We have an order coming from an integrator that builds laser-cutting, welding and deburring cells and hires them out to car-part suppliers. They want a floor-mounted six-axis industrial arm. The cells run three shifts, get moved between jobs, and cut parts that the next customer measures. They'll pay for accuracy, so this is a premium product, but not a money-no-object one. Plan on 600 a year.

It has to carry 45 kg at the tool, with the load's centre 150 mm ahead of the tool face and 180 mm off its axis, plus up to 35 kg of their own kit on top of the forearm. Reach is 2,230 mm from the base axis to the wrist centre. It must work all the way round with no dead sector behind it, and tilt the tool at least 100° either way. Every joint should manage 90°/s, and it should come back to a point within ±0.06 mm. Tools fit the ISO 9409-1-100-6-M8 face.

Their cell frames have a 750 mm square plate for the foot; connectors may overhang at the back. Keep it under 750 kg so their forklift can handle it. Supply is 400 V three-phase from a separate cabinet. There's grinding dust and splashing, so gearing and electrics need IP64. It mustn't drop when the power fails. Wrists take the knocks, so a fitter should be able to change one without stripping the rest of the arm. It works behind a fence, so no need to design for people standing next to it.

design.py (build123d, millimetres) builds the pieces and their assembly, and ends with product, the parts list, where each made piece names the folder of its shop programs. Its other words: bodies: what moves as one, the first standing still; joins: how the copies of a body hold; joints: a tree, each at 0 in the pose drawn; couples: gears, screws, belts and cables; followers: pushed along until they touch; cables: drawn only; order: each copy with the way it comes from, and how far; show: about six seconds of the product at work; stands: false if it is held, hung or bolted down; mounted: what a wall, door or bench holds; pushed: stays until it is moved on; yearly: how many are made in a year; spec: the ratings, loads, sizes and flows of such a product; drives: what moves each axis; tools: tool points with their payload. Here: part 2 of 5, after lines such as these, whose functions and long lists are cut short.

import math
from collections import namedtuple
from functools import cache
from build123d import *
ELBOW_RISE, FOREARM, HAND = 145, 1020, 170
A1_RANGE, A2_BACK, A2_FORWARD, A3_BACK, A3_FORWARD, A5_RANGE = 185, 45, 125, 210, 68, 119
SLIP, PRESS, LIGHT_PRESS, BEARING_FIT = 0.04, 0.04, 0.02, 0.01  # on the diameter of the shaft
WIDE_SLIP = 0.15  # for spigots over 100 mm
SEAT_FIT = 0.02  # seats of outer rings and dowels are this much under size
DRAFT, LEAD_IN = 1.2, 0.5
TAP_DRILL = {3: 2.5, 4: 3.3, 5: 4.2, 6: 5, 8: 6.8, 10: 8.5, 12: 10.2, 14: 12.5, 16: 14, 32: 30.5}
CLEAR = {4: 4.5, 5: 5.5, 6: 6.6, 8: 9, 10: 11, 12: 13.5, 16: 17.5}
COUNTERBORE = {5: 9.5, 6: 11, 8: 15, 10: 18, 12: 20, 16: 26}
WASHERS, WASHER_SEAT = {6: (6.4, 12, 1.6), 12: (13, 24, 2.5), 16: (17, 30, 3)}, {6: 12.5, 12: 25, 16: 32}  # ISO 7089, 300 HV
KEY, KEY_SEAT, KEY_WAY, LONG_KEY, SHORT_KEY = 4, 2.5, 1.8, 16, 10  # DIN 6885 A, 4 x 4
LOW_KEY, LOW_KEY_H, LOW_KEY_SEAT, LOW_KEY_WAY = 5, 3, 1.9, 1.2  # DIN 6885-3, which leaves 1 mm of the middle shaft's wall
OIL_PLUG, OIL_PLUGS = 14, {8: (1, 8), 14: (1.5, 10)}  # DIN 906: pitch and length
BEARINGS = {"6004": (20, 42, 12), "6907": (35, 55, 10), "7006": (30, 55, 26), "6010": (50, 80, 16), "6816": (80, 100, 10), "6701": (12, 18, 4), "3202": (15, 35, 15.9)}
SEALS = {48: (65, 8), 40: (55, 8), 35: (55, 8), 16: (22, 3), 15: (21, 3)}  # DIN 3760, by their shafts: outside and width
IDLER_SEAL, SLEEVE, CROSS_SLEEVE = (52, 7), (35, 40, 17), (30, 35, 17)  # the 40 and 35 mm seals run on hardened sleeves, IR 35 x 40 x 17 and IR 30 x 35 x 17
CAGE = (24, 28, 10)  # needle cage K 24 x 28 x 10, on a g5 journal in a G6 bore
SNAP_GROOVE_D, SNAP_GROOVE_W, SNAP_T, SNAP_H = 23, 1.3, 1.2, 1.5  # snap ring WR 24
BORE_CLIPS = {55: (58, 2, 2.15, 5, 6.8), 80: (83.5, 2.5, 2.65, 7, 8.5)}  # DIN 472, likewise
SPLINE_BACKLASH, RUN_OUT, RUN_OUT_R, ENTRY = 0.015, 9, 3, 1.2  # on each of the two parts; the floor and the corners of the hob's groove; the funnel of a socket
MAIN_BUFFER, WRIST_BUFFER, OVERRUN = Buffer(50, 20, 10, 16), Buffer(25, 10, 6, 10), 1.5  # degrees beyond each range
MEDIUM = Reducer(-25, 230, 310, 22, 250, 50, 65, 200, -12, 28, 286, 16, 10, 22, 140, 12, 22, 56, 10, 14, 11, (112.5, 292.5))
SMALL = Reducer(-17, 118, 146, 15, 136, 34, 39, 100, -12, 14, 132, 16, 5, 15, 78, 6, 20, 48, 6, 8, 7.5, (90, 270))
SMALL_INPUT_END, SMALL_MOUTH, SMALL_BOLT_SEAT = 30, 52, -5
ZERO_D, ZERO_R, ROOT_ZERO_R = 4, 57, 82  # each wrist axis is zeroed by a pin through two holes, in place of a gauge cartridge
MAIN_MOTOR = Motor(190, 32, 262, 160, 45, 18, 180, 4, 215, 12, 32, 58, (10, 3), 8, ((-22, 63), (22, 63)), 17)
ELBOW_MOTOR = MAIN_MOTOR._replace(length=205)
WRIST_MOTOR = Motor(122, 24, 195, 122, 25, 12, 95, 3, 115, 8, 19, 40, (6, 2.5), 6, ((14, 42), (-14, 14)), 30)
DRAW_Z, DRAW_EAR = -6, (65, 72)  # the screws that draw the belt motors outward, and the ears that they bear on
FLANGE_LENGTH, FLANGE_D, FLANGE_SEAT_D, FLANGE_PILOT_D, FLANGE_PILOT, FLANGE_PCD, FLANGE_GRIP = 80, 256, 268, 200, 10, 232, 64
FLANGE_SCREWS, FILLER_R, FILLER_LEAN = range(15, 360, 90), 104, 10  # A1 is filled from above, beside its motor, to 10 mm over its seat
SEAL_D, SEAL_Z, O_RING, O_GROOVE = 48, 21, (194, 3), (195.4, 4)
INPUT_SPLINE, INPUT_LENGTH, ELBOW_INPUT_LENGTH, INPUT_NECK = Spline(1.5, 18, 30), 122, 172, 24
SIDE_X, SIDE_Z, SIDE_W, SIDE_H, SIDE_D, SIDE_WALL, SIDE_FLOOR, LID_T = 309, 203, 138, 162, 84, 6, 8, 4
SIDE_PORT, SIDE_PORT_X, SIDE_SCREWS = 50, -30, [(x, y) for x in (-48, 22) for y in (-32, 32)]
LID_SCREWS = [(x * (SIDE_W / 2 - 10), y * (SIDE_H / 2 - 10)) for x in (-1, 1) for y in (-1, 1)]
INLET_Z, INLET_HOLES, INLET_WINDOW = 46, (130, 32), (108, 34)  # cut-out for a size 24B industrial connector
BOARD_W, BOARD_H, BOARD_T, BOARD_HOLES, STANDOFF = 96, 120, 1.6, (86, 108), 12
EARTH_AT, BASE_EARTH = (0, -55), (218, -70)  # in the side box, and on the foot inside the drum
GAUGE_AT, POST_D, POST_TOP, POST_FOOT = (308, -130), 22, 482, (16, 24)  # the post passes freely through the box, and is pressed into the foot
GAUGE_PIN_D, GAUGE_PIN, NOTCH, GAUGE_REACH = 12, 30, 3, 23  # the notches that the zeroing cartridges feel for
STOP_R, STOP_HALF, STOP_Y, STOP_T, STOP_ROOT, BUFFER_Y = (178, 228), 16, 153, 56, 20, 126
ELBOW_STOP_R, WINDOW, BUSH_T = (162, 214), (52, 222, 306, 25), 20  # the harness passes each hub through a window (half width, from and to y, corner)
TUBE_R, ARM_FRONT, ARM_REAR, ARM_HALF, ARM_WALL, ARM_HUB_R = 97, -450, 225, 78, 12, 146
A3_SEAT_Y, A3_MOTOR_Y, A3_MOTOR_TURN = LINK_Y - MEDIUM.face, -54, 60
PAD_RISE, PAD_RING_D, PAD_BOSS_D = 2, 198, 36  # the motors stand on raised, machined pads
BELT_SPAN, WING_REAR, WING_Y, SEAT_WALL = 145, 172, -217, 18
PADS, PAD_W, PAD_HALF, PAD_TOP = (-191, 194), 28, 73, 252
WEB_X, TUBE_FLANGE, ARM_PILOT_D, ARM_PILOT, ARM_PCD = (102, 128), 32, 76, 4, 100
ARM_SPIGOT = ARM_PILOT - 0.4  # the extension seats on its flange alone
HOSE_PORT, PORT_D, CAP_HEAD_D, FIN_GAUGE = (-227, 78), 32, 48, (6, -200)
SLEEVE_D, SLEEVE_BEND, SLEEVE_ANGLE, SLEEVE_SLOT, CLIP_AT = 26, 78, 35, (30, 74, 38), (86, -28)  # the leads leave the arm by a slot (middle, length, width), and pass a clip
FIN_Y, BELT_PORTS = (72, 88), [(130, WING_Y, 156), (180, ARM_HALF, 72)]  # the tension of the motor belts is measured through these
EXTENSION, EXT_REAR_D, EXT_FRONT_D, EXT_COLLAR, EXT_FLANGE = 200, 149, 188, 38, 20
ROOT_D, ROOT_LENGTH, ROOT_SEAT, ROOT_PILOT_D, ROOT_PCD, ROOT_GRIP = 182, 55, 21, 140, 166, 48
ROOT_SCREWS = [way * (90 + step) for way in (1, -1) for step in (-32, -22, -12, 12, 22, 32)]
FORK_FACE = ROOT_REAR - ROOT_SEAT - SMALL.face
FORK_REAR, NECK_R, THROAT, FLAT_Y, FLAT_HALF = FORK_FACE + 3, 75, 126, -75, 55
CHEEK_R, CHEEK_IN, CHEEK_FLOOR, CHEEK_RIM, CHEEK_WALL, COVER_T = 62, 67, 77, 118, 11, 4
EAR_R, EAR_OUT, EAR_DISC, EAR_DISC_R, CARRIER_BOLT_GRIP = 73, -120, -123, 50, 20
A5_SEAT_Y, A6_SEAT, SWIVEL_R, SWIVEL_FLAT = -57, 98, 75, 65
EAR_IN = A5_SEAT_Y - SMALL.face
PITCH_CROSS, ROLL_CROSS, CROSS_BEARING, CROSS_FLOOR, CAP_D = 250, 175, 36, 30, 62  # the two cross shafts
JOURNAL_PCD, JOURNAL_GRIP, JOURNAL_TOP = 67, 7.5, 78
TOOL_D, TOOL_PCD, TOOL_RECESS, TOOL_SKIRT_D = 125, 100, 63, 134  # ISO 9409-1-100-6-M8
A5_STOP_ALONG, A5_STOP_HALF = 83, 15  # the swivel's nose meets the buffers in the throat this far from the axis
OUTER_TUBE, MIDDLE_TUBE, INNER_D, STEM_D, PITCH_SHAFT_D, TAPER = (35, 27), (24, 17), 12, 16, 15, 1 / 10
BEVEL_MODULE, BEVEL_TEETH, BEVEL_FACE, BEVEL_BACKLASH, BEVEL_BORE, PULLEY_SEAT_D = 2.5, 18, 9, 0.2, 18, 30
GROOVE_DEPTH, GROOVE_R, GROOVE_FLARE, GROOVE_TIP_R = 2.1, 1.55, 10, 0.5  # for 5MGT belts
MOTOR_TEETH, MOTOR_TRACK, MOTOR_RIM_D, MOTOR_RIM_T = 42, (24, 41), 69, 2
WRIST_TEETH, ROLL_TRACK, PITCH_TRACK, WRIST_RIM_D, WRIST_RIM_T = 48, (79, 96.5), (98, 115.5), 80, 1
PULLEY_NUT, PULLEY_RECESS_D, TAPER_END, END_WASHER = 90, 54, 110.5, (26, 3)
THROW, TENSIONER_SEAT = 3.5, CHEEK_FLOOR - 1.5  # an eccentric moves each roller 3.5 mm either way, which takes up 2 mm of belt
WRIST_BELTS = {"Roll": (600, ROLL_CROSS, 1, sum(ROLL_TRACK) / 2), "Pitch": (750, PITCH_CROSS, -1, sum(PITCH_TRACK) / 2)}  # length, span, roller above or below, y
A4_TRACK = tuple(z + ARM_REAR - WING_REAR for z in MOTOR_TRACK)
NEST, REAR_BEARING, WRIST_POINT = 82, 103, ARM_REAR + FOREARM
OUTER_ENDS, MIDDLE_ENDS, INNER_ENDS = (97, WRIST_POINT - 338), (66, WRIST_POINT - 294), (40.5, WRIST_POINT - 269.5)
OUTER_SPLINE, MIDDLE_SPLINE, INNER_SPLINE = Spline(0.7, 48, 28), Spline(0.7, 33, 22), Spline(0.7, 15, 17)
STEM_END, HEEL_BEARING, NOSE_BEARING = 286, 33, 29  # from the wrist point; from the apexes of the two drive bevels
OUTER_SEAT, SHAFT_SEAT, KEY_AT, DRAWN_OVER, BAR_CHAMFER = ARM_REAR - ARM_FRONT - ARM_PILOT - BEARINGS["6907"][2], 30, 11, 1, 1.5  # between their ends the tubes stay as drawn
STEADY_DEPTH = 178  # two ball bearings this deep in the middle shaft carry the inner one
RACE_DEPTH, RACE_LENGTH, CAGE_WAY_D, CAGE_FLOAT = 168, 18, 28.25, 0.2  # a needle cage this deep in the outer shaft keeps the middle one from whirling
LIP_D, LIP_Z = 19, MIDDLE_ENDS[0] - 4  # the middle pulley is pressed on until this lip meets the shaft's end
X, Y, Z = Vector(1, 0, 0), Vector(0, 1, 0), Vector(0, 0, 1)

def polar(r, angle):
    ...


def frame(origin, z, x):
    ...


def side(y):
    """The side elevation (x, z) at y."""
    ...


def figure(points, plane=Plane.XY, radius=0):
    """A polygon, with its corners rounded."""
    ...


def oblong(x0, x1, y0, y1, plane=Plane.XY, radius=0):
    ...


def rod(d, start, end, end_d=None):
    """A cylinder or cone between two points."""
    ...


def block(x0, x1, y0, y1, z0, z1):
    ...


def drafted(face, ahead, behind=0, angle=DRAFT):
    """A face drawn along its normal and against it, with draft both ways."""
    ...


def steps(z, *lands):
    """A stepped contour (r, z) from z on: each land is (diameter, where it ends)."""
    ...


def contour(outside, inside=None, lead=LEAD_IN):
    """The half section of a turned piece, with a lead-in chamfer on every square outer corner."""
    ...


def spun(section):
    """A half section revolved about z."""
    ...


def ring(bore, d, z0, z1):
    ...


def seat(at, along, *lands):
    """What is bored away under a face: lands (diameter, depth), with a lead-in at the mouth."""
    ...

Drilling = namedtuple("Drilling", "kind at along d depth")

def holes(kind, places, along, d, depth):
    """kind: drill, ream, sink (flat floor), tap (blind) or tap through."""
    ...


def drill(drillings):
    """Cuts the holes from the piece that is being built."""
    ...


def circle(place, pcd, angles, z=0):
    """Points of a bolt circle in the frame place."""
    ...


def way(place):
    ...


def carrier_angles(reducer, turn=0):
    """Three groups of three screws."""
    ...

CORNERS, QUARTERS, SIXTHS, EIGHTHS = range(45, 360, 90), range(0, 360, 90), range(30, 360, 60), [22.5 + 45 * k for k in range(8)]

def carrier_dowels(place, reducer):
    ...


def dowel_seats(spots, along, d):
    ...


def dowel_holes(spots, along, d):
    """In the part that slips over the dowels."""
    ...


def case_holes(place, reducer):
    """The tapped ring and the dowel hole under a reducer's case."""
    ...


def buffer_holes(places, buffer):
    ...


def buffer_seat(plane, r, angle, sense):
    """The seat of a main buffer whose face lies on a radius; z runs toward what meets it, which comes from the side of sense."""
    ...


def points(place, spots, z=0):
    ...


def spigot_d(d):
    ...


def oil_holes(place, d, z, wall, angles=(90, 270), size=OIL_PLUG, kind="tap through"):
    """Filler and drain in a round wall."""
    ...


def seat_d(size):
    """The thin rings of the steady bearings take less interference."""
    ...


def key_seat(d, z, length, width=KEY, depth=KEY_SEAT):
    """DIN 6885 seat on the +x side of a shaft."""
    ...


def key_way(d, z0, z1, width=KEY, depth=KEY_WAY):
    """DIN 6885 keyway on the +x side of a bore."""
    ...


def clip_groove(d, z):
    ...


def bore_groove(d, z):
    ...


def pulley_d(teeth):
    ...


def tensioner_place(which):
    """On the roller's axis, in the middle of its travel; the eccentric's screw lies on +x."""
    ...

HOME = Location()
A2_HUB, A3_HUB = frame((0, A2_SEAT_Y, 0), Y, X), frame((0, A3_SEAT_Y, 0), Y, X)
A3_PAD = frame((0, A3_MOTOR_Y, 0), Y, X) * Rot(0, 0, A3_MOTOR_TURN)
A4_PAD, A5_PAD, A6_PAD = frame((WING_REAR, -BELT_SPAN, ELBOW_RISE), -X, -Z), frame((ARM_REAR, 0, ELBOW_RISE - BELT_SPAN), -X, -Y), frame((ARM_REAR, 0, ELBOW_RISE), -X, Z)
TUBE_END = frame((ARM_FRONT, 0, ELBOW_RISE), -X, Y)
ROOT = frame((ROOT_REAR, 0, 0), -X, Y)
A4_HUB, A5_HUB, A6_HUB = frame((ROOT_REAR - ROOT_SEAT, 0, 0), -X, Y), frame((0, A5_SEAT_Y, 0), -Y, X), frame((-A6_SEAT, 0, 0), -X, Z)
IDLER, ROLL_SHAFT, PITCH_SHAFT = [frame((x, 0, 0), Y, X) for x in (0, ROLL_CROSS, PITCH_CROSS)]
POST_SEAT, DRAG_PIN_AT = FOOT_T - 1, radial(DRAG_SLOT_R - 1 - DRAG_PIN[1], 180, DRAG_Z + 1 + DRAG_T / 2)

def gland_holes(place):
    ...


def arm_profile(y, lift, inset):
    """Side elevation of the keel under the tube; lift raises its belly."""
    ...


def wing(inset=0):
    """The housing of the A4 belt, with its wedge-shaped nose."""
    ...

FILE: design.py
@cache
def arm_body(inset=0, stock=0):
    front, rear = (ARM_FRONT + TUBE_FLANGE, ARM_REAR - SEAT_WALL) if inset else (ARM_FRONT - stock, ARM_REAR + stock)
    half = ARM_HALF - inset
    with BuildPart() as part:
        loft([arm_profile(y, lift, inset) for y, lift in ((-half, 20), (-46, 1), (0, 0), (46, 1), (half, 6))], ruled=True)
        add(rod(2 * (TUBE_R - inset), (front, 0, ELBOW_RISE), (rear + 20, 0, ELBOW_RISE)))
        with BuildSketch(Plane.XY.offset(-300)):
            Polygon(*((x, s * y) for s in (1, -1) for x, y in ((front, 120), (-395, 120), (-355, half), (rear, half))[::-s]), align=None)
        extrude(amount=600, mode=Mode.INTERSECT)
        add(wing(inset))
    return part.part


ELBOW_BOLTS = circle(A3_PAD, ELBOW_MOTOR.pcd, CORNERS)


def motor_recess(grow=0):
    """The dished seat of the A3 motor."""
    return A3_PAD * Solid.make_loft([oblong(-h - grow, h + grow, -h - grow, h + grow, Plane.XY.offset(z + 1.5 * grow), 26 + grow).outer_wire() for z, h in ((PAD_RISE, 101), (-27 - 1.5 * grow, 116))], True)


A3_STOPS = [buffer_seat(side(BUFFER_Y), sum(ELBOW_STOP_R) / 2, 270 - s * (STOP_HALF + span + OVERRUN), s) for s, span in ((1, A3_FORWARD), (-1, A3_BACK))]
A3_BOSS = [(p.X, p.Z) for place, spots in zip(A3_STOPS, ((-26, 25), (25, -26))) for p in points(place, [(r, 0) for r in spots])]
DRAWS = [pad * frame((0, s * DRAW_EAR[1], DRAW_Z), Y * s, Z) for pad, s in ((A4_PAD, 1), (A5_PAD, -1))]  # z runs outward, and x toward the wrist
ARM_GLAND = frame((HOSE_PORT[0], ARM_HALF, HOSE_PORT[1]), Y, X) * Rot(0, 0, -70)
SLEEVE_PORT = frame((HOSE_PORT[0], -ARM_HALF, HOSE_PORT[1]), -Y, X) * Rot(0, 0, SLEEVE_ANGLE)


def sleeve_slot(grow, z0, z1):
    with BuildPart() as part:
        with BuildSketch(Plane.XY.offset(z0)):
            with Locations((SLEEVE_SLOT[0], 0)):
                SlotOverall(SLEEVE_SLOT[1] + 2 * grow, SLEEVE_SLOT[2] + 2 * grow)
        extrude(amount=z1 - z0)
    return part.part


@cache
def arm_skin(stock=0):
    with BuildPart() as part:
        add(arm_body(0, stock))
        add(block(ARM_REAR, ARM_REAR + 10, -100, 100, -100, -DRAW_EAR[0] + 2), mode=Mode.SUBTRACT)  # the seat is machined down to here
        add(rod(MEDIUM.flange + 6, (0, 58, 0), (0, A3_SEAT_Y + stock, 0)))
        extrude(figure([(-112, -95), (-22, -228), (36, -230), (112, -95)], side(FIN_Y[1]), 12), FIN_Y[1] - FIN_Y[0])  # the fin for the A3 gauge
        add([drafted(oblong(x - PAD_W / 2 - 1, x + PAD_W / 2 + 1, ELBOW_RISE + 30, PAD_TOP + 1, side(0), 4), PAD_HALF, PAD_HALF) for x in PADS])
        add(motor_recess(), mode=Mode.SUBTRACT)
        add(wing())
        add([rod(d + 0.5, at + Y * 5, at - Y * stock, d - stock / 10) for d, at in ((PAD_RING_D, A3_PAD.position), *((PAD_BOSS_D, p) for p in ELBOW_BOLTS))])
        half = WRIST_MOTOR.square / 2 + 1
        add(A4_PAD * block(-half, half, -half, half, -stock, 5))
        add([place * Solid.extrude(oblong(-10, 20, -10, 10, radius=9), (0, 0, DRAW_EAR[0] - DRAW_EAR[1])) for place in DRAWS])
        extrude(figure(A3_BOSS, side(STOP_Y), 3), STOP_Y - ARM_HALF + 4, dir=-Y)  # carries the A3 buffers
        add(rod(MEDIUM.flange + 14, (0, A3_SEAT_Y + stock + 0.01, 0), (0, STOP_Y + 1, 0)), mode=Mode.SUBTRACT)
    return part.part


@cache
def arm_room(stock=0):
    with BuildPart() as part:
        add(arm_body(ARM_WALL))
        add([motor_recess(14), rod(MEDIUM.flange + 2, (0, 62, 0), (0, 120, 0))], mode=Mode.SUBTRACT)
        add(block(WEB_X[0], WEB_X[1], -70, 90, ELBOW_RISE - 54, 260), mode=Mode.SUBTRACT)  # carries the rear bearing
        add([rod(MEDIUM.spigot - stock, (0, 50, 0), (0, 130, 0)), rod(ELBOW_MOTOR.spigot - 2 * stock, (0, -90, 0), (0, -20, 0))])
        add(rod(48, (ARM_FRONT - 20, 0, ELBOW_RISE), (ARM_FRONT + 50, 0, ELBOW_RISE)))
        add([rod(72, (WEB_X[0] - 5, 0, ELBOW_RISE), (WEB_X[1] + 5, 0, ELBOW_RISE)), SLEEVE_PORT * sleeve_slot(0, -40, 10)])
        add([rod(d - 2 * stock, pad.position + X * 20, pad.position - X * (SEAT_WALL + 4)) for pad, d in MOTOR_SEATS])
    return part.part


MOTOR_SEATS = [(A4_PAD, WRIST_MOTOR.spigot + 2), (A5_PAD, WRIST_MOTOR.spigot + 2), (A6_PAD, WRIST_MOTOR.spigot)]  # the belt motors shift to set the tension
BELT_PORT_HOLES = [Drilling("tap through", Vector(at), Y * math.copysign(1, -at[1]), PORT_D, 14) for at in BELT_PORTS]
ARM_HOLES = [
    *case_holes(A3_HUB, MEDIUM), *holes("tap through", ELBOW_BOLTS, Y, ELBOW_MOTOR.screw, 26),
    *(h for pad, _ in MOTOR_SEATS for h in holes("tap through", circle(pad, WRIST_MOTOR.pcd, CORNERS), -X, WRIST_MOTOR.screw, SEAT_WALL + 3)),
    *holes("tap", circle(TUBE_END, ARM_PCD, EIGHTHS), X, 10, 22), *holes("tap", [(x, s * (PAD_HALF - 12), PAD_TOP) for x in PADS for s in (-1, 1)], -Z, 8, 14),
    *gland_holes(ARM_GLAND), *holes("tap through", points(SLEEVE_PORT, [CLIP_AT]), Y, 6, 16), *buffer_holes(A3_STOPS, MAIN_BUFFER), *dowel_seats(circle(TUBE_END, ARM_PCD, [0]), X, 6),
    *(Drilling("drill", place.position, -way(place), CLEAR[6], DRAW_EAR[1] - DRAW_EAR[0] + 2) for place in DRAWS),
    *holes("tap through", [(FIN_GAUGE[0], FIN_Y[0], FIN_GAUGE[1])], Y, 12, 18), *BELT_PORT_HOLES]


def make_arm_housing():
    with BuildPart() as part:
        add(arm_skin())
        add(arm_room(), mode=Mode.SUBTRACT)
        add([seat(TUBE_END.position, X, (ARM_PILOT_D, ARM_PILOT), (seat_d("6907"), ARM_PILOT + BEARINGS["6907"][2])),
             rod(seat_d("6010"), (WEB_X[1] + 1, 0, ELBOW_RISE), (ARM_REAR - REAR_BEARING - BEARINGS["6010"][2], 0, ELBOW_RISE)),
             A6_PAD * bore_groove(80, REAR_BEARING - BORE_CLIPS[80][2]), seat(A3_HUB.position, -Y, (MEDIUM.spigot, 2)), seat(A3_PAD.position, Y, (ELBOW_MOTOR.spigot, 2)), seat(A6_PAD.position, -X, (WRIST_MOTOR.spigot, 2))], mode=Mode.SUBTRACT)
        drill(ARM_HOLES)
    return part.part


# ---- Wrist fork, from the wrist point
def cheek_outline(inset, y):
    with BuildSketch() as sketch:
        Circle(CHEEK_R - inset)
        add(oblong(0, FORK_FACE - 1 - inset, inset - CHEEK_R, CHEEK_R - inset))
        fillet(sketch.vertices().group_by(Axis.X)[-1], 12 if inset else 8)
    return side(y) * sketch.face()


def a5_stops():
    """The seats of the two buffers in the throat: z runs toward the swivel's nose."""
    angles = [(180 - A5_RANGE - OVERRUN) * s for s in (1, -1)]
    along, across = [[side(0).from_local_coords(polar(1, a + math.copysign(turn, a))) for a in angles] for turn in (0, 90)]
    return [frame(u * A5_STOP_ALONG - v * (SMALL.flange / 2 + WRIST_BUFFER.height), v, u) for u, v in zip(along, across)]


@cache
def fork_skin(stock=0):
    with BuildPart(mode=Mode.PRIVATE) as ear:
        with BuildSketch(side(-20)):
            Circle(EAR_R)
            Polygon(polar(EAR_R, -84), (170, -FLAT_HALF), (FORK_FACE - 15, -FLAT_HALF), (FORK_FACE - 15, FLAT_HALF), (170, FLAT_HALF), polar(EAR_R, 84), align=None)
        extrude(amount=110)
        add(drafted(figure([(-90, EAR_OUT), (78, EAR_OUT), (162, FLAT_Y - 1), (FORK_FACE - 16, FLAT_Y - 1), (FORK_FACE - 16, -30), (THROAT + 4, -30), (THROAT - 4, -58), (98, -84), (62, EAR_IN - 3), (-90, EAR_IN - 3)], radius=6), 80, 80, 1), mode=Mode.INTERSECT)
    with BuildPart() as part:
        add(frame((0, 0, 0), X, Y) * spun([(0, THROAT), (56, THROAT), (60, THROAT + 3), (NECK_R - 1, THROAT + 48), (NECK_R - 1, FORK_REAR + stock), (0, FORK_REAR + stock)]))
        add([ear.part, drafted(figure([(THROAT + 2, 0), (FORK_FACE - 8, 0), (FORK_FACE - 8, CHEEK_IN + 3), (THROAT - 16, CHEEK_IN + 3), (THROAT + 2, CHEEK_IN - 15)]), 52, 52)])
        add(drafted(oblong(THROAT + 4, FORK_FACE - 9, CHEEK_IN - 6, CHEEK_IN + 9), CHEEK_R - 1, CHEEK_R - 1, 4))
        extrude(cheek_outline(0, CHEEK_RIM + stock), CHEEK_RIM + stock - CHEEK_IN)
        add([rod(2 * EAR_DISC_R, (0, EAR_DISC - stock, 0), (0, EAR_OUT + 5, 0)), rod(SMALL.carrier + 4, (0, EAR_IN + stock, 0), (0, EAR_IN - 6, 0))])
        edge = [(p.X, p.Z) for p in ((a5_stops()[0] * Pos(x, 0, 0)).position for x in (-A5_STOP_HALF, A5_STOP_HALF))] + [(THROAT + 4, 44)]
        extrude(figure([*edge, *((x, -z) for x, z in edge[::-1])], side(0)), A5_STOP_HALF, both=True)
        extrude(oblong(-7, 7, -ROOT_ZERO_R - 7, 10 - NECK_R, Plane.YZ.offset(FORK_FACE), 5), -12)  # the lug for the A4 zeroing pin
    return part.part


@cache
def fork_room(stock=0):
    """The gear room, and the belt room in the long cheek."""
    with BuildPart() as part:
        add(frame((0, 0, 0), X, Y) * spun([(0, ROLL_CROSS - 29), (44, ROLL_CROSS - 29), (60, ROLL_CROSS + 5), (60, FORK_FACE - 37), (54, FORK_FACE - 31), (0, FORK_FACE - 31)]))
        add(block(0, 400, CROSS_FLOOR, 99, -99, 99), mode=Mode.SUBTRACT)
        extrude(cheek_outline(CHEEK_WALL, CHEEK_RIM + 20), CHEEK_RIM + 20 - CHEEK_FLOOR)
        add([rod(50, (x, 20, 0), (x, CHEEK_RIM, 0)) for x in (ROLL_CROSS, PITCH_CROSS)])
        add([rod(50, (FORK_FACE - 40, 0, 0), (FORK_REAR + 20, 0, 0)), rod(CAP_D - 6, (PITCH_CROSS, -40, 0), (PITCH_CROSS, FLAT_Y - 20, 0))])
        add([rod(seat_d("6816") - 2 * stock, (0, CHEEK_IN - 5, 0), (0, CHEEK_RIM, 0)), rod(SMALL_MOUTH - 2 * stock, (0, EAR_IN + 10, 0), (0, EAR_DISC - 20, 0))])
    return part.part


COVER_SCREWS = [*(polar(CHEEK_R - CHEEK_WALL / 2, a) for a in (140, 220)), *((x, s * (CHEEK_R - CHEEK_WALL / 2)) for x in (20, 110, 200, 290) for s in (-1, 1))]
EAR_BOLTS = circle(A5_HUB, SMALL.out_pcd, carrier_angles(SMALL), A5_SEAT_Y - EAR_DISC)
PIVOTS = [(tensioner_place(which) * Pos(THROW, 0, 0)).position for which in WRIST_BELTS]
EAR_DOWELS, EAR_DOWEL = [Vector(p.X, EAR_DISC, p.Z) for p in carrier_dowels(A5_HUB, SMALL)], 32
FORK_HOLES = [
    *holes("tap", circle(A4_HUB, SMALL.out_pcd, carrier_angles(SMALL, 60), SMALL.face), -X, SMALL.out_screw, 18), *holes("tap", [(x, CHEEK_RIM, z) for x, z in COVER_SCREWS], -Y, 4, 10),
    *holes("sink", EAR_BOLTS, Y, WASHER_SEAT[6], EAR_IN - EAR_DISC - CARRIER_BOLT_GRIP + WASHERS[6][2]), *holes("drill", EAR_BOLTS, Y, CLEAR[6], EAR_IN - EAR_DISC + 2),
    *holes("sink", [pivot + Y * CHEEK_FLOOR for pivot in PIVOTS], -Y, 28, CHEEK_FLOOR - TENSIONER_SEAT), *holes("tap", [pivot + Y * TENSIONER_SEAT for pivot in PIVOTS], -Y, 5, 13)]
FORK_OIL = oil_holes(frame((0, 0, 0), X, Y), 2 * NECK_R - 2, (ROLL_CROSS + PITCH_CROSS) / 2, 16)
FORK_JIG_HOLES = [
    *FORK_OIL, *dowel_seats(carrier_dowels(A4_HUB, SMALL), -X, SMALL.dowel), *holes("ream", EAR_DOWELS, Y, SMALL.dowel - SEAT_FIT, EAR_IN - EAR_DISC + 2), *buffer_holes(a5_stops(), WRIST_BUFFER),
    *holes("ream", [(FORK_FACE, 0, -ROOT_ZERO_R)], -X, ZERO_D, 14), *holes("ream", [(0, EAR_OUT, ZERO_R)], Y, ZERO_D, EAR_IN - EAR_OUT)]
CROSS_CLIP, HEEL_CLIP = CROSS_BEARING + BEARINGS["7006"][2], HEEL_BEARING + BEARINGS["6907"][2]
CROSS_SEAL, HEEL_SEAL, HEEL = CROSS_CLIP + 5, HEEL_CLIP + 6, frame(PITCH_SHAFT.position, X, Z)

def make_wrist_fork():
    d = seat_d("6907")
    with BuildPart() as part:
        add(fork_skin())
        add(fork_room(), mode=Mode.SUBTRACT)
        add([seat((x, CHEEK_FLOOR, 0), -Y, (d, CHEEK_FLOOR - CROSS_BEARING)) for x in (ROLL_CROSS, PITCH_CROSS)], mode=Mode.SUBTRACT)
        nose = ROLL_CROSS - NOSE_BEARING - BEARINGS["6004"][2]
        add([seat((FORK_REAR, 0, 0), -X, (SMALL.carrier, FORK_REAR - FORK_FACE), (d, FORK_REAR - PITCH_CROSS - HEEL_BEARING)), seat((PITCH_CROSS, FLAT_Y - 1, 0), Y, (CAP_D, 9)),
             frame((nose, 0, 0), X, Y) * spun([(0, -2), *steps(-2, (34, 0), (seat_d("6004"), 16)), (0, 16)])], mode=Mode.SUBTRACT)
        add([HEEL * bore_groove(55, HEEL_CLIP), *(place * bore_groove(55, CROSS_CLIP) for place in (ROLL_SHAFT, PITCH_SHAFT))], mode=Mode.SUBTRACT)
        drill(FORK_HOLES + FORK_JIG_HOLES)
    return part.part


# ---- Swivel housing, from the wrist point
@cache
def swivel_skin(stock=0):
    with BuildPart() as part:
        add(frame((0, 0, 0), -X, Y) * spun([(0, -20), (66, -20), (SMALL.flange / 2, 30), (SMALL.flange / 2, A6_SEAT + stock), (0, A6_SEAT + stock)]))
        add(IDLER * spun([(0, A5_SEAT_Y - 20), (SWIVEL_R, A5_SEAT_Y - 20), (SWIVEL_R, 22), (SWIVEL_R - 6, 44), (52, SWIVEL_FLAT), (50, SWIVEL_FLAT + 4), (0, SWIVEL_FLAT + 4)]))
        add(block(-200, 200, SWIVEL_FLAT + stock, 99, -99, 99), mode=Mode.SUBTRACT)
        add(rod(2 * SWIVEL_R + 2, (0, A5_SEAT_Y - stock, 0), (0, -99, 0)), mode=Mode.SUBTRACT)
    return part.part


@cache
def swivel_room(stock=0):
    r, pocket = SMALL.spigot / 2 - stock, 2 - SMALL.rear
    with BuildPart() as part:
        add(IDLER * spun([(0, -90), (r, -90), (r, A5_SEAT_Y + pocket), (55, A5_SEAT_Y + pocket), (55, 24), (49, CROSS_FLOOR), (25, CROSS_FLOOR), (25, 90), (0, 90)]))
        add(frame((0, 0, 0), -X, Y) * spun([(0, 20), (31, 20), (33, 66), (52, A6_SEAT - pocket), (r, A6_SEAT - pocket), (r, 130), (0, 130)]))
    return part.part


IDLER_SEAT_D = BEARINGS["7006"][1] + BEARING_FIT  # H6: the idler's bearings are pushed in by hand, and the journal clamps them
SWIVEL_OIL = oil_holes(IDLER, 2 * SWIVEL_R, -10, 22, [0])
SWIVEL_HOLES = [*case_holes(A5_HUB, SMALL), *case_holes(A6_HUB, SMALL), *holes("tap", circle(IDLER, JOURNAL_PCD, SIXTHS, SWIVEL_FLAT), -Y, 5, 14)]


def make_swivel_housing():
    with BuildPart() as part:
        add(swivel_skin())
        add(swivel_room(), mode=Mode.SUBTRACT)
        add([seat((0, SWIVEL_FLAT, 0), -Y, (IDLER_SEAT_D, SWIVEL_FLAT - CROSS_BEARING)), *(seat(hub.position, -way(hub), (SMALL.spigot, 2)) for hub in (A5_HUB, A6_HUB))], mode=Mode.SUBTRACT)
        drill(SWIVEL_HOLES + SWIVEL_OIL)
    return part.part


# ---- Side box: z = 0 on the wall of the connection box
@cache
def side_box_skin(stock=0):
    with BuildPart() as part:
        extrude(oblong(-SIDE_W / 2, SIDE_W / 2, -SIDE_H / 2, SIDE_H / 2, Plane.XY.offset(SIDE_D + stock), 7), SIDE_D + 2 * stock, dir=-Z, taper=1)
        add(block(SIDE_W / 2 - 4, SIDE_W / 2 + 1 + stock, -INLET_HOLES[0] / 2 - 7, INLET_HOLES[0] / 2 + 7, INLET_Z - 24, INLET_Z + 24))
    return part.part


MOUTH_W, MOUTH_H, LID_BOSS, LID_BOSS_R = SIDE_W - 2 * SIDE_WALL - 3, SIDE_H - 2 * SIDE_WALL - 3, 7, 8


def side_box_mouth():
    with BuildSketch() as sketch:
        Rectangle(MOUTH_W, MOUTH_H)
        with Locations(*((x + math.copysign(10 - LID_BOSS, x), y + math.copysign(10 - LID_BOSS, y)) for x, y in LID_SCREWS)):
            RectangleRounded(20, 20, LID_BOSS_R, mode=Mode.SUBTRACT)
    return sketch.face()


@cache
def side_box_room():
    w = SIDE_W / 2 - SIDE_WALL
    with BuildPart() as part:
        extrude(Pos(0, 0, SIDE_FLOOR) * side_box_mouth(), SIDE_D + 10)
        extrude(oblong(-INLET_WINDOW[0] / 2, INLET_WINDOW[0] / 2, INLET_Z - INLET_WINDOW[1] / 2, INLET_Z + INLET_WINDOW[1] / 2, Plane.YZ.offset(w - 5), 4), 25)
    return part.part


BOARD_SCREWS = [(x * BOARD_HOLES[0] / 2, y * BOARD_HOLES[1] / 2) for x in (-1, 1) for y in (-1, 1)]
INLET_SCREWS = [(y * INLET_HOLES[0] / 2, z * INLET_HOLES[1] / 2) for y in (-1, 1) for z in (-1, 1)]
SIDE_BOX_HOLES = [
    *holes("tap", [(x, y, SIDE_D) for x, y in LID_SCREWS], -Z, 5, 14), *holes("drill", [(x, y, 0) for x, y in SIDE_SCREWS], Z, CLEAR[6], SIDE_FLOOR + 2),
    *holes("drill", [(SIDE_PORT_X, 0, 0)], Z, SIDE_PORT, SIDE_FLOOR + 2), *holes("tap through", [(x, y, 0) for x, y in BOARD_SCREWS], Z, 3, SIDE_FLOOR + 1), *holes("tap through", [(*EARTH_AT, 0)], Z, 5, SIDE_FLOOR + 1),
    *holes("tap", [(SIDE_W / 2 + 1, y, INLET_Z + z) for y, z in INLET_SCREWS], -X, 4, 10)]


def make_side_box():
    with BuildPart() as part:
        add(side_box_skin())
        add(side_box_room(), mode=Mode.SUBTRACT)
        drill(SIDE_BOX_HOLES)
    return part.part


# ---- Turned pieces: each has an outer and an inner contour along z
def motor_flange_contours():
    end, web = FLANGE_LENGTH + FLANGE_PILOT - 1, SEAL_Z + SEALS[SEAL_D][1]
    return (steps(0, (FLANGE_D, FLANGE_LENGTH - 20), (FLANGE_SEAT_D - 2 * WIDE_SLIP, FLANGE_LENGTH), (spigot_d(FLANGE_PILOT_D), end)),
            steps(0, (MAIN_MOTOR.spigot, 6), (170, SEAL_Z - 1), (SEALS[SEAL_D][0], web), (SEAL_D + 6, web + 5), (184, end)))


O_RING_Z = FLANGE_LENGTH + 2.5
FILLER = Drilling("tap through", Vector(FILLER_R, 0, 0), Z.rotate(Axis.Y, -FILLER_LEAN), OIL_PLUG, 14)
FILLER_WAY = FILLER._replace(kind="drill", d=TAP_DRILL[OIL_PLUG], depth=64)
MOTOR_FLANGE_HOLES = [*holes("tap", circle(HOME, MAIN_MOTOR.pcd, CORNERS), Z, MAIN_MOTOR.screw, 26), *holes("sink", circle(HOME, FLANGE_PCD, FLANGE_SCREWS), Z, COUNTERBORE[10], FLANGE_LENGTH - FLANGE_GRIP),
                      *holes("drill", circle(HOME, FLANGE_PCD, FLANGE_SCREWS), Z, CLEAR[10], FLANGE_LENGTH + 2), *(hole._replace(at=hole.at - hole.along) for hole in (FILLER_WAY, FILLER))]


def make_motor_flange():
    with BuildPart() as part:
        add(spun(contour(*motor_flange_contours())))
        add(ring(O_GROOVE[0], FLANGE_PILOT_D + 1, O_RING_Z, O_RING_Z + O_GROOVE[1]), mode=Mode.SUBTRACT)
        drill(MOTOR_FLANGE_HOLES)
        end = FILLER_WAY.at + FILLER_WAY.along * FILLER_WAY.depth
        add(rod(FILLER_WAY.d, end - FILLER_WAY.along, end + FILLER_WAY.along * 2.7, 0.2), mode=Mode.SUBTRACT)  # the drill's point
    return part.part


def flank_angle(r, module, teeth, backlash):
    """Half the angle of an involute tooth gap at radius r."""
    involute = lambda a: math.tan(a) - a
    pressure, pitch_r = math.radians(20), module * teeth / 2
    return math.pi / (2 * teeth) + backlash / (2 * pitch_r) + involute(math.acos(min(pitch_r * math.cos(pressure) / r, 1))) - involute(pressure)


def spline_d(spline, modules=2):
    """Over the tips; with -2.5 modules at the roots, and with -1.6 the bore of its socket."""
    return round(spline.module * (spline.teeth + modules), 2)


def socket_bore(spline):
    return round(spline_d(spline, -1.6), 1)


def spline_gap(spline):
    """A tooth gap of a hobbed spline, on +x."""
    pitch_r, root, tip = [spline_d(spline, modules) / 2 for modules in (0, -2.5, 2.4)]
    radii = root, max(0.94 * pitch_r, root + 0.3 * spline.module), pitch_r + 0.2 * spline.module, tip
    with BuildSketch() as gap:
        with BuildLine():
            flanks = [[polar(r, s * math.degrees(flank_angle(r, *spline[:2], SPLINE_BACKLASH)) * (0.8 if r == root else 1)) for r in radii] for s in (1, -1)]
            for points in flanks:
                ThreePointArc(*points[1:])
            Polyline(flanks[0][1], flanks[0][0], flanks[1][0], flanks[1][1])
            Line(flanks[0][-1], flanks[1][-1])
        make_face()
    return gap.face()


def socket_outline(spline):
    """The section of the broach for a splined socket."""
    step, radii = 360 / spline.teeth, [spline_d(spline, modules) / 2 for modules in (-1.9, -0.8, 0.2, 1.2, 2.4)]
    half = {r: step / 2 - math.degrees(flank_angle(r, *spline[:2], -3 * SPLINE_BACKLASH / 2)) for r in radii}
    return [polar(r, k * step + s * half[r]) for k in range(spline.teeth) for s in (-1, 1) for r in radii[::-s]]


def socket(spline, z0, z1):
    return Solid.extrude(figure(socket_outline(spline), Plane.XY.offset(z0)), (0, 0, z1 - z0))


def mouth(bore, z, sense=1):
    """The funnel at the end of a socket's bore."""
    return [(bore / 2, z - sense * ENTRY), (bore / 2 + ENTRY, z)][::sense]


def input_contours(length):
    floor, spline = MAIN_MOTOR.shaft_length, length - INPUT_SPLINE.length
    return steps(6, (SEAL_D, spline - INPUT_NECK), (22, spline), (spline_d(INPUT_SPLINE), length)), steps(6, (MAIN_MOTOR.shaft, floor), (CLEAR[8], length))


def make_input_shaft(length=INPUT_LENGTH):
    with BuildPart() as part:
        add(spun(contour(*input_contours(length))))
        add(key_way(MAIN_MOTOR.shaft, 0, MAIN_MOTOR.shaft_length - 6, MAIN_MOTOR.key[0], MAIN_MOTOR.key[1] + 0.3), mode=Mode.SUBTRACT)
        with BuildSketch(Plane.XY.offset(length)):
            with PolarLocations(0, INPUT_SPLINE.teeth, 180 / INPUT_SPLINE.teeth):
                add(spline_gap(INPUT_SPLINE))
        extrude(amount=INPUT_SPLINE.length, dir=-Z, mode=Mode.SUBTRACT)
    return part.part


def make_elbow_input_shaft():
    return make_input_shaft(ELBOW_INPUT_LENGTH)


def extension_contours():
    outside = [*steps(-ARM_SPIGOT, (ARM_PILOT_D - SLIP, 0), (EXT_REAR_D + 8, 3)), (EXT_REAR_D / 2, 8), (EXT_FRONT_D / 2, EXTENSION - EXT_COLLAR), (EXT_FRONT_D / 2, EXTENSION)]
    inside = [*steps(-ARM_SPIGOT, (48, EXT_FLANGE)), (EXT_REAR_D / 2 - 10, EXT_FLANGE), (ROOT_PILOT_D / 2 - 2, EXTENSION - 8), *steps(EXTENSION - 8, (ROOT_PILOT_D, EXTENSION))]
    return outside, inside


EXTENSION_HOLES = [*holes("drill", circle(HOME, ARM_PCD, EIGHTHS), Z, CLEAR[10], EXT_FLANGE + 2), *holes("tap", circle(HOME, ROOT_PCD, ROOT_SCREWS, EXTENSION), -Z, 6, 19),
                   *dowel_holes(circle(HOME, ARM_PCD, [0]), Z, 6), *dowel_seats(circle(HOME, ROOT_PCD, [0], EXTENSION), -Z, 6)]


def make_arm_extension():
    with BuildPart() as part:
        add(spun(contour(*extension_contours())))
        drill(EXTENSION_HOLES)
    return part.part


def root_contours():
    return steps(-4, (spigot_d(ROOT_PILOT_D), 0), (ROOT_D, ROOT_LENGTH)), steps(-4, (SMALL.spigot, ROOT_SEAT), (SMALL.flange + 2, ROOT_LENGTH))


ROOT_HOLES = [*holes("sink", circle(HOME, ROOT_PCD, ROOT_SCREWS, ROOT_LENGTH), -Z, COUNTERBORE[6], ROOT_LENGTH - ROOT_GRIP), *holes("drill", circle(HOME, ROOT_PCD, ROOT_SCREWS, ROOT_LENGTH), -Z, CLEAR[6], ROOT_LENGTH + 1),
              *case_holes(ROOT.inverse() * A4_HUB, SMALL), *dowel_holes(circle(HOME, ROOT_PCD, [0]), Z, 6), *holes("ream", circle(HOME, 2 * ROOT_ZERO_R, [90], ROOT_LENGTH), -Z, ZERO_D, 10)]
ROOT_WINDOWS = oil_holes(HOME, ROOT_D, ROOT_SEAT + SMALL.oil, 20, SMALL.oil_angles, 12, "drill")  # over the A4 reducer's oil plugs


def make_wrist_root():
    with BuildPart() as part:
        add(spun(contour(*root_contours())))
        drill(ROOT_HOLES + ROOT_WINDOWS)
    return part.part


def journal_contours():
    return (steps(CROSS_CLIP, (BEARINGS["6907"][1] - SLIP, SWIVEL_FLAT), (BEARINGS["6816"][0] + BEARING_FIT, CHEEK_FLOOR), (85, JOURNAL_TOP)),
            steps(CROSS_CLIP, (IDLER_SEAL[0] - 3, CROSS_SEAL), (IDLER_SEAL[0], JOURNAL_TOP)))


JOURNAL_HOLES = [*holes("sink", circle(HOME, JOURNAL_PCD, SIXTHS, JOURNAL_TOP), -Z, COUNTERBORE[5], JOURNAL_TOP - SWIVEL_FLAT - JOURNAL_GRIP), *holes("drill", circle(HOME, JOURNAL_PCD, SIXTHS, JOURNAL_TOP), -Z, CLEAR[5], JOURNAL_TOP - SWIVEL_FLAT + 1)]


def make_swivel_journal():
    with BuildPart() as part:
        add(spun(contour(*journal_contours())))
        drill(JOURNAL_HOLES)
    return part.part


def cheek_plug_contours():
    """Pressed into the short cheek; its tip centres the A5 reducer's carrier."""
    return steps(SMALL.face - 4, (SMALL_MOUTH - SLIP, SMALL.face + 2), (SMALL_MOUTH + 2 * PRESS, A5_SEAT_Y - EAR_DISC)), None


def make_cheek_plug():
    with BuildPart() as part:
        add(spun(contour(*cheek_plug_contours())))
    return part.part


TOOL_FACE = HAND - A6_SEAT


def tool_flange_contours():
    return (steps(SMALL.front + 1, (TOOL_SKIRT_D, TOOL_FACE - 20), (TOOL_D - 5, TOOL_FACE - 14), (TOOL_D - 0.03, TOOL_FACE)),
            steps(SMALL.front + 1, (SMALL.carrier, SMALL.face), (0, TOOL_FACE - 8), (TOOL_RECESS, TOOL_FACE)))


TOOL_BOLTS = circle(HOME, SMALL.out_pcd, carrier_angles(SMALL), TOOL_FACE)
TOOL_HOLES = [*holes("sink", TOOL_BOLTS, -Z, COUNTERBORE[6], TOOL_FACE - SMALL.face - CARRIER_BOLT_GRIP), *holes("drill", TOOL_BOLTS, -Z, CLEAR[6], TOOL_FACE - SMALL.face + 1),
              *holes("tap", circle(HOME, TOOL_PCD, range(0, 360, 60), TOOL_FACE), -Z, 8, 16), *holes("ream", circle(HOME, TOOL_PCD, [30], TOOL_FACE), -Z, 8, 10)]  # ISO 9409-1: six M8 and the pin hole
TOOL_HOLES += [*dowel_seats(carrier_dowels(HOME, SMALL), Z, SMALL.dowel), *holes("ream", [(0, ZERO_R, TOOL_FACE)], -Z, ZERO_D, TOOL_FACE - SMALL.front)]


def make_tool_flange():
    with BuildPart() as part:
        add(spun(contour(*tool_flange_contours())))
        drill(TOOL_HOLES)
    return part.part


def notched(end, start=0):
    return [(0, start), (0, end - NOTCH), (NOTCH, end)]


def gauge_pin_contours():
    return steps(0, (GAUGE_PIN_D + PRESS, GAUGE_PIN)), notched(GAUGE_PIN)


def make_gauge_pin():
    with BuildPart() as part:
        add(spun(contour(*gauge_pin_contours())))
    return part.part


def gauge_post_contours():
    d, length = POST_FOOT
    return steps(POST_SEAT - length, (d + PRESS, POST_SEAT), (POST_D, POST_TOP - 20), (GAUGE_PIN_D, POST_TOP)), notched(POST_TOP, POST_SEAT - length)


def make_gauge_post():
    with BuildPart() as part:
        add(spun(contour(*gauge_post_contours())))
    return part.part


# ---- The three shafts in the forearm
def drawn(bar, start, *lands):
    """The outside of a shaft from drawn stock, which is chamfered before its lands are ground."""
    (r0, _), *between, (r1, end) = steps(start, *lands)
    tip = bar / 2 - BAR_CHAMFER
    return [(tip, start), (r0, start + r0 - tip), *between, (r1, end - r1 + tip), (tip, end)]


# The cage's two races, each as (diameter, from, to), are induction hardened and ground. A snap ring guides it on either side.
CAGE_Z = OUTER_ENDS[0] + RACE_DEPTH - RACE_LENGTH / 2
OUTER_RACE = CAGE[1] + SEAT_FIT, CAGE_Z - RACE_LENGTH / 2, CAGE_Z + RACE_LENGTH / 2
MIDDLE_RACE = CAGE[0] - BEARING_FIT, *(CAGE_Z + s * (CAGE[2] / 2 + CAGE_FLOAT) for s in (-1, 1))
SNAP_GROOVES = MIDDLE_RACE[1] - SNAP_GROOVE_W, MIDDLE_RACE[2]


def outer_shaft_contours():
    (d, bore), (start, end), (race, rear, front) = OUTER_TUBE, OUTER_ENDS, OUTER_RACE
    return (drawn(d + DRAWN_OVER, start, (d + PRESS, start + SHAFT_SEAT), (d + DRAWN_OVER, OUTER_SEAT), (d - SLIP / 2, end)),
            [(CAGE_WAY_D / 2 + LEAD_IN, start), *steps(start + LEAD_IN, (CAGE_WAY_D, rear), (race, front), (bore, end))])


STEADIES = MIDDLE_ENDS[0] + STEADY_DEPTH, MIDDLE_ENDS[1] - STEADY_DEPTH
STEADY_WAY_D, STEADY_SEAT = 18.25, 10


def middle_shaft_contours():
    """The cage and its snap rings slide on from the rear end."""
    (d, bore), (start, end), (rear, front), (race, race_start, race_end) = MIDDLE_TUBE, MIDDLE_ENDS, STEADIES, MIDDLE_RACE
    return (drawn(d + DRAWN_OVER, start, (d + PRESS, start + SHAFT_SEAT), (d - SLIP / 2, race_start), (race, race_end), (d - SLIP / 2, OUTER_RACE[2]),
                  (d + DRAWN_OVER, end - 2 * MIDDLE_SPLINE.length), (spline_d(MIDDLE_SPLINE), end)),
            steps(start, (STEADY_WAY_D, rear - STEADY_SEAT), (seat_d("6701"), rear), (bore, front), (seat_d("6701"), front + STEADY_SEAT), (STEADY_WAY_D, end)))


def inner_shaft_contours():
    """Ground all along, it slides through its two bearings, and has 1 mm of float between the motor's shaft and the roll stem."""
    return drawn(INNER_D + DRAWN_OVER / 2, INNER_ENDS[0], (INNER_D - SLIP, INNER_ENDS[1])), None


def long_shaft(contours, spline, senses, key_d=None, key=(KEY, KEY_SEAT), grooves=()):
    """senses: 1 for a spline at the front end, -1 for one at the rear."""
    ends = {-1: contours[0][0][1], 1: contours[0][-1][1]}
    with BuildPart() as part:
        add(spun(contour(*contours, 0)))
        for s in senses:
            with BuildSketch(Plane.XZ):
                with Locations((spline_d(spline, -2.8) / 2 + RUN_OUT_R, ends[s] - s * (spline.length + RUN_OUT / 2))):
                    SlotCenterToCenter(RUN_OUT, 2 * RUN_OUT_R, rotation=90)
            revolve(axis=Axis.Z, mode=Mode.SUBTRACT)
            with BuildSketch(Plane.XY.offset(ends[s])):
                with PolarLocations(0, spline.teeth, 180 / spline.teeth):
                    add(spline_gap(spline))
            extrude(amount=spline.length, dir=Z * -s, mode=Mode.SUBTRACT)
        if key_d:
            add(key_seat(key_d, ends[-1] + KEY_AT, LONG_KEY, *key), mode=Mode.SUBTRACT)
        for z in grooves:
            add(ring(SNAP_GROOVE_D, CAGE[1], z, z + SNAP_GROOVE_W), mode=Mode.SUBTRACT)
    return part.part


def make_outer_shaft():
    return long_shaft(outer_shaft_contours(), OUTER_SPLINE, [1], OUTER_TUBE[0])


def make_middle_shaft():
    return long_shaft(middle_shaft_contours(), MIDDLE_SPLINE, [1], MIDDLE_TUBE[0], (LOW_KEY, LOW_KEY_SEAT), SNAP_GROOVES)


def make_inner_shaft():
    return long_shaft(inner_shaft_contours(), INNER_SPLINE, [1, -1])


COUPLING_END = INNER_ENDS[0] + INNER_SPLINE.length


def coupling_contours():
    """Stays on the A6 motor, which pulls off the inner shaft's spline."""
    bore = socket_bore(INNER_SPLINE)
    return steps(4, (30, COUPLING_END)), [*steps(4, (WRIST_MOTOR.shaft, INNER_ENDS[0])), (bore / 2, INNER_ENDS[0]), *mouth(bore, COUPLING_END)]


SET_SCREW = frame((-WRIST_MOTOR.shaft / 2 - 5, 0, 22), -X, Z)
COUPLING_HOLES = holes("tap through", [SET_SCREW.position - X * 0.5], X, 5, 8)


def make_coupling():
    with BuildPart() as part:
        add(spun(contour(*coupling_contours())))
        drill(COUPLING_HOLES)
        add([key_way(WRIST_MOTOR.shaft, 0, WRIST_MOTOR.shaft_length - 4, WRIST_MOTOR.key[0], WRIST_MOTOR.key[1] + 0.3), socket(INNER_SPLINE, INNER_ENDS[0] - 2, COUPLING_END + 1)], mode=Mode.SUBTRACT)
    return part.part


# ---- Toothed pulleys
def groove_flank(teeth):
    """One flank of the groove on +x: the centres of the root's and the tip's radius, the ends of the straight, and the run-out of the tip."""
    r, along, normal = pulley_d(teeth) / 2, Vector(polar(1, GROOVE_FLARE)), Vector(polar(1, GROOVE_FLARE + 90))
    root = X * (r - GROOVE_DEPTH + GROOVE_R)
    beside = root + normal * (GROOVE_R + GROOVE_TIP_R)
    tip = beside + along * (math.sqrt((r - GROOVE_TIP_R) ** 2 - beside.dot(normal) ** 2) - beside.dot(along))
    last = tip.normalized().rotate(Axis.Z, -15)
    leave = tip + last * GROOVE_TIP_R
    return root, tip, root + normal * GROOVE_R, tip - normal * GROOVE_TIP_R, leave, leave + Z.cross(last) * 0.25


def pulley(contours, teeth, track, cuts):
    root, _, low, high, leave, out = groove_flank(teeth)
    with BuildPart() as part:
        add(spun(contour(*contours, 0.3)))
        with BuildSketch(mode=Mode.PRIVATE) as groove:
            with BuildLine():
                ThreePointArc(low, root - X * GROOVE_R, (low.X, -low.Y))
                flank = [Line(low, high), TangentArc(high, leave, tangent=high - low), *Polyline(leave, out, out + X).edges()]
                mirror(flank, Plane.XZ)
                Line(out + X, (out.X + 1, -out.Y))
            make_face()
        with BuildSketch(Plane.XY.offset(track[0])):
            with PolarLocations(0, teeth):
                add(groove.sketch)
        extrude(amount=track[1] - track[0], dir=Z, mode=Mode.SUBTRACT)
        add(cuts, mode=Mode.SUBTRACT)
    return part.part


def motor_pulley_contours():
    start, end = MOTOR_TRACK
    return steps(4, (34, start - MOTOR_RIM_T), (MOTOR_RIM_D, start), (pulley_d(MOTOR_TEETH), end)), steps(4, (WRIST_MOTOR.shaft, end))


def make_motor_pulley():
    return pulley(motor_pulley_contours(), MOTOR_TEETH, MOTOR_TRACK, key_way(WRIST_MOTOR.shaft, 0, 50, WRIST_MOTOR.key[0], WRIST_MOTOR.key[1] + 0.3))


OUTER_CLIP, NEST_CLIP, MIDDLE_CLIP = REAR_BEARING + BEARINGS["6010"][2], NEST - BORE_CLIPS[55][2], NEST + BEARINGS["6907"][2]


def outer_pulley_contours():
    (start, end), (bore, _, width), nest = A4_TRACK, BEARINGS["6010"], BEARINGS["6907"]
    return (steps(start, (pulley_d(MOTOR_TEETH), end), (MOTOR_RIM_D, end + MOTOR_RIM_T), (bore + 7, REAR_BEARING), (bore + BEARING_FIT, REAR_BEARING + width + 6)),
            steps(start, (seat_d("6907"), NEST + nest[2]), (nest[1] - 6, OUTER_ENDS[0]), (OUTER_TUBE[0], REAR_BEARING + width + 6)))


def make_outer_pulley():
    return pulley(outer_pulley_contours(), MOTOR_TEETH, A4_TRACK, [key_way(OUTER_TUBE[0], OUTER_ENDS[0] - 1, 130), clip_groove(50, OUTER_CLIP), bore_groove(55, NEST_CLIP)])


def middle_pulley_contours():
    """Its neck leaves room to close the bore circlip, which is hung on it before the bearing is pressed on."""
    (start, end), (bore, _, width) = MOTOR_TRACK, BEARINGS["6907"]
    return (steps(start, (pulley_d(MOTOR_TEETH), end), (MOTOR_RIM_D, end + MOTOR_RIM_T), (bore + 4.5, NEST), (bore + BEARING_FIT, NEST + width + 4)),
            steps(start, (32, LIP_Z), (LIP_D, MIDDLE_ENDS[0]), (MIDDLE_TUBE[0], NEST + width + 4)))


def make_middle_pulley():
    return pulley(middle_pulley_contours(), MOTOR_TEETH, MOTOR_TRACK, [key_way(MIDDLE_TUBE[0], LIP_Z - 1, 100, LOW_KEY, LOW_KEY_WAY), clip_groove(35, MIDDLE_CLIP)])

def toothed(track, rim_inside):
    """The lands of a wrist pulley, and where its teeth lie."""
    (start, end), d = track, pulley_d(WRIST_TEETH)
    if rim_inside:
        return [(WRIST_RIM_D, start + WRIST_RIM_T), (d, end)], (start + WRIST_RIM_T, end)
    return [(d, end - WRIST_RIM_T), (WRIST_RIM_D, end)], (start, end - WRIST_RIM_T)


def roll_pulley_contours(rim_inside=True):
    start, end = ROLL_TRACK
    return steps(start, *toothed(ROLL_TRACK, rim_inside)[0]), steps(start, (PULLEY_SEAT_D, PULLEY_NUT), (PULLEY_RECESS_D, end))


def make_roll_pulley(rim_inside=True):
    return pulley(roll_pulley_contours(rim_inside), WRIST_TEETH, toothed(ROLL_TRACK, rim_inside)[1], key_way(PULLEY_SEAT_D, 70, PULLEY_NUT + 1))


def make_idler_pulley():
    return make_roll_pulley(rim_inside=False)


def pitch_drive_pulley_contours():
    start, end = PITCH_TRACK
    return steps(ROLL_TRACK[0], (PULLEY_RECESS_D + 10, start), *toothed(PITCH_TRACK, True)[0]), steps(ROLL_TRACK[0], (PULLEY_SEAT_D, PULLEY_NUT), (PULLEY_RECESS_D, end))


def make_pitch_drive_pulley():
    return pulley(pitch_drive_pulley_contours(), WRIST_TEETH, toothed(PITCH_TRACK, True)[1], key_way(PULLEY_SEAT_D, 70, PULLEY_NUT + 1))


def taper_d(z):
    """The end screw draws the pitch pulley onto this taper, which carries 40 Nm; the key only backs it up."""
    return PITCH_SHAFT_D - BEARING_FIT - (z - PITCH_TRACK[0] + 1) * TAPER


def pitch_pulley_contours():
    start, end = PITCH_TRACK
    return steps(start, *toothed(PITCH_TRACK, False)[0]), [*(((taper_d(z) - LIGHT_PRESS) / 2, z) for z in (start, TAPER_END)), *steps(TAPER_END, (END_WASHER[0] + 2, end))]


def make_pitch_pulley():
    return pulley(pitch_pulley_contours(), WRIST_TEETH, toothed(PITCH_TRACK, False)[1], key_way(PITCH_KEY_D, 70, TAPER_END + 1))


def eccentric_contours(which):
    (bore, _, width), middle = BEARINGS["3202"], WRIST_BELTS[which][3]
    return steps(TENSIONER_SEAT, (bore + 5, middle - width / 2), (bore + BEARING_FIT, middle + width / 2 + 0.1)), None


def eccentric_top(which):
    return eccentric_contours(which)[0][-1][1]


def eccentric_holes(which):
    """For the clamp screw, and for the pin that turns it."""
    top = eccentric_top(which)
    return holes("drill", [(THROW, 0, top)], -Z, CLEAR[5], top - TENSIONER_SEAT + 1) + holes("drill", [(-4.5, 0, top)], -Z, 2.5, 6)


def make_roll_eccentric(which="Roll"):
    with BuildPart() as part:
        add(spun(contour(*eccentric_contours(which), 0.3)))
        drill(eccentric_holes(which))
    return part.part


def make_pitch_eccentric():
    return make_roll_eccentric("Pitch")


# ---- Mitre gears: the apex is the origin and the body lies toward +z. They run in oil, behind lip seals
CONE = BEVEL_MODULE * BEVEL_TEETH / math.sqrt(2)
TOE = 1 - BEVEL_FACE / CONE
BEVEL_BACK = 25


def heel(height):
    """(r, z) on the back cone, so far above the pitch cone."""
    return (CONE + height) / math.sqrt(2), (CONE - height) / math.sqrt(2)


def bevel_gap(z):
    """Root, middle and tip of one flank of the gap on +x, in the plane at z."""
    points = []
    for height in (-1.2 * BEVEL_MODULE, 0, 1.3 * BEVEL_MODULE):
        angle = math.sqrt(2) * flank_angle(CONE + height, BEVEL_MODULE, 2 * CONE / BEVEL_MODULE, BEVEL_BACKLASH / 2)
        r, level = heel(height)
        points.append(polar(r * z / level, math.degrees(angle)))
    return points


def bevel_contours(lands, bore):
    tip, root = heel(BEVEL_MODULE), heel(-1.2 * BEVEL_MODULE)
    toe_tip, toe_root = [(r * TOE, z * TOE) for r, z in (tip, root)]
    head = [(toe_tip[0] + 0.3, toe_tip[1] + 0.3), (tip[0] - 0.4, tip[1] - 0.3), (tip[0] - 0.4, tip[1] + 0.4), (CONE * math.sqrt(2) - BEVEL_BACK, BEVEL_BACK)]
    dish = [(toe_tip[0] - 0.3, toe_tip[1] + 0.3), toe_root, (bore / 2, toe_root[1]), (bore / 2, lands[-1][1])]
    return head + steps(BEVEL_BACK, *lands), dish


def bevel(contours, cuts):
    with BuildPart(mode=Mode.PRIVATE) as gap:
        for z in (13, BEVEL_BACK + 0.5):
            with BuildSketch(Plane.XY.offset(z)):
                with BuildLine():
                    arcs = [ThreePointArc(*((x, s * y) for x, y in bevel_gap(z))) for s in (1, -1)]
                    Line(arcs[0] @ 0, arcs[1] @ 0)
                    Line(arcs[0] @ 1, arcs[1] @ 1)
                make_face()
        loft(ruled=True)
    with BuildPart() as part:
        add(spun(contour(*contours)))
        with PolarLocations(0, BEVEL_TEETH):
            add(gap.part, mode=Mode.SUBTRACT)
        add(cuts, mode=Mode.SUBTRACT)
    return part.part


JOURNAL_D, SHOULDER_D = BEARINGS["6907"][0], 40
PULLEY_KEY, PITCH_KEY, HUB_KEY = (ROLL_TRACK[0] + PULLEY_NUT) / 2, (PITCH_TRACK[0] + TAPER_END) / 2, 8
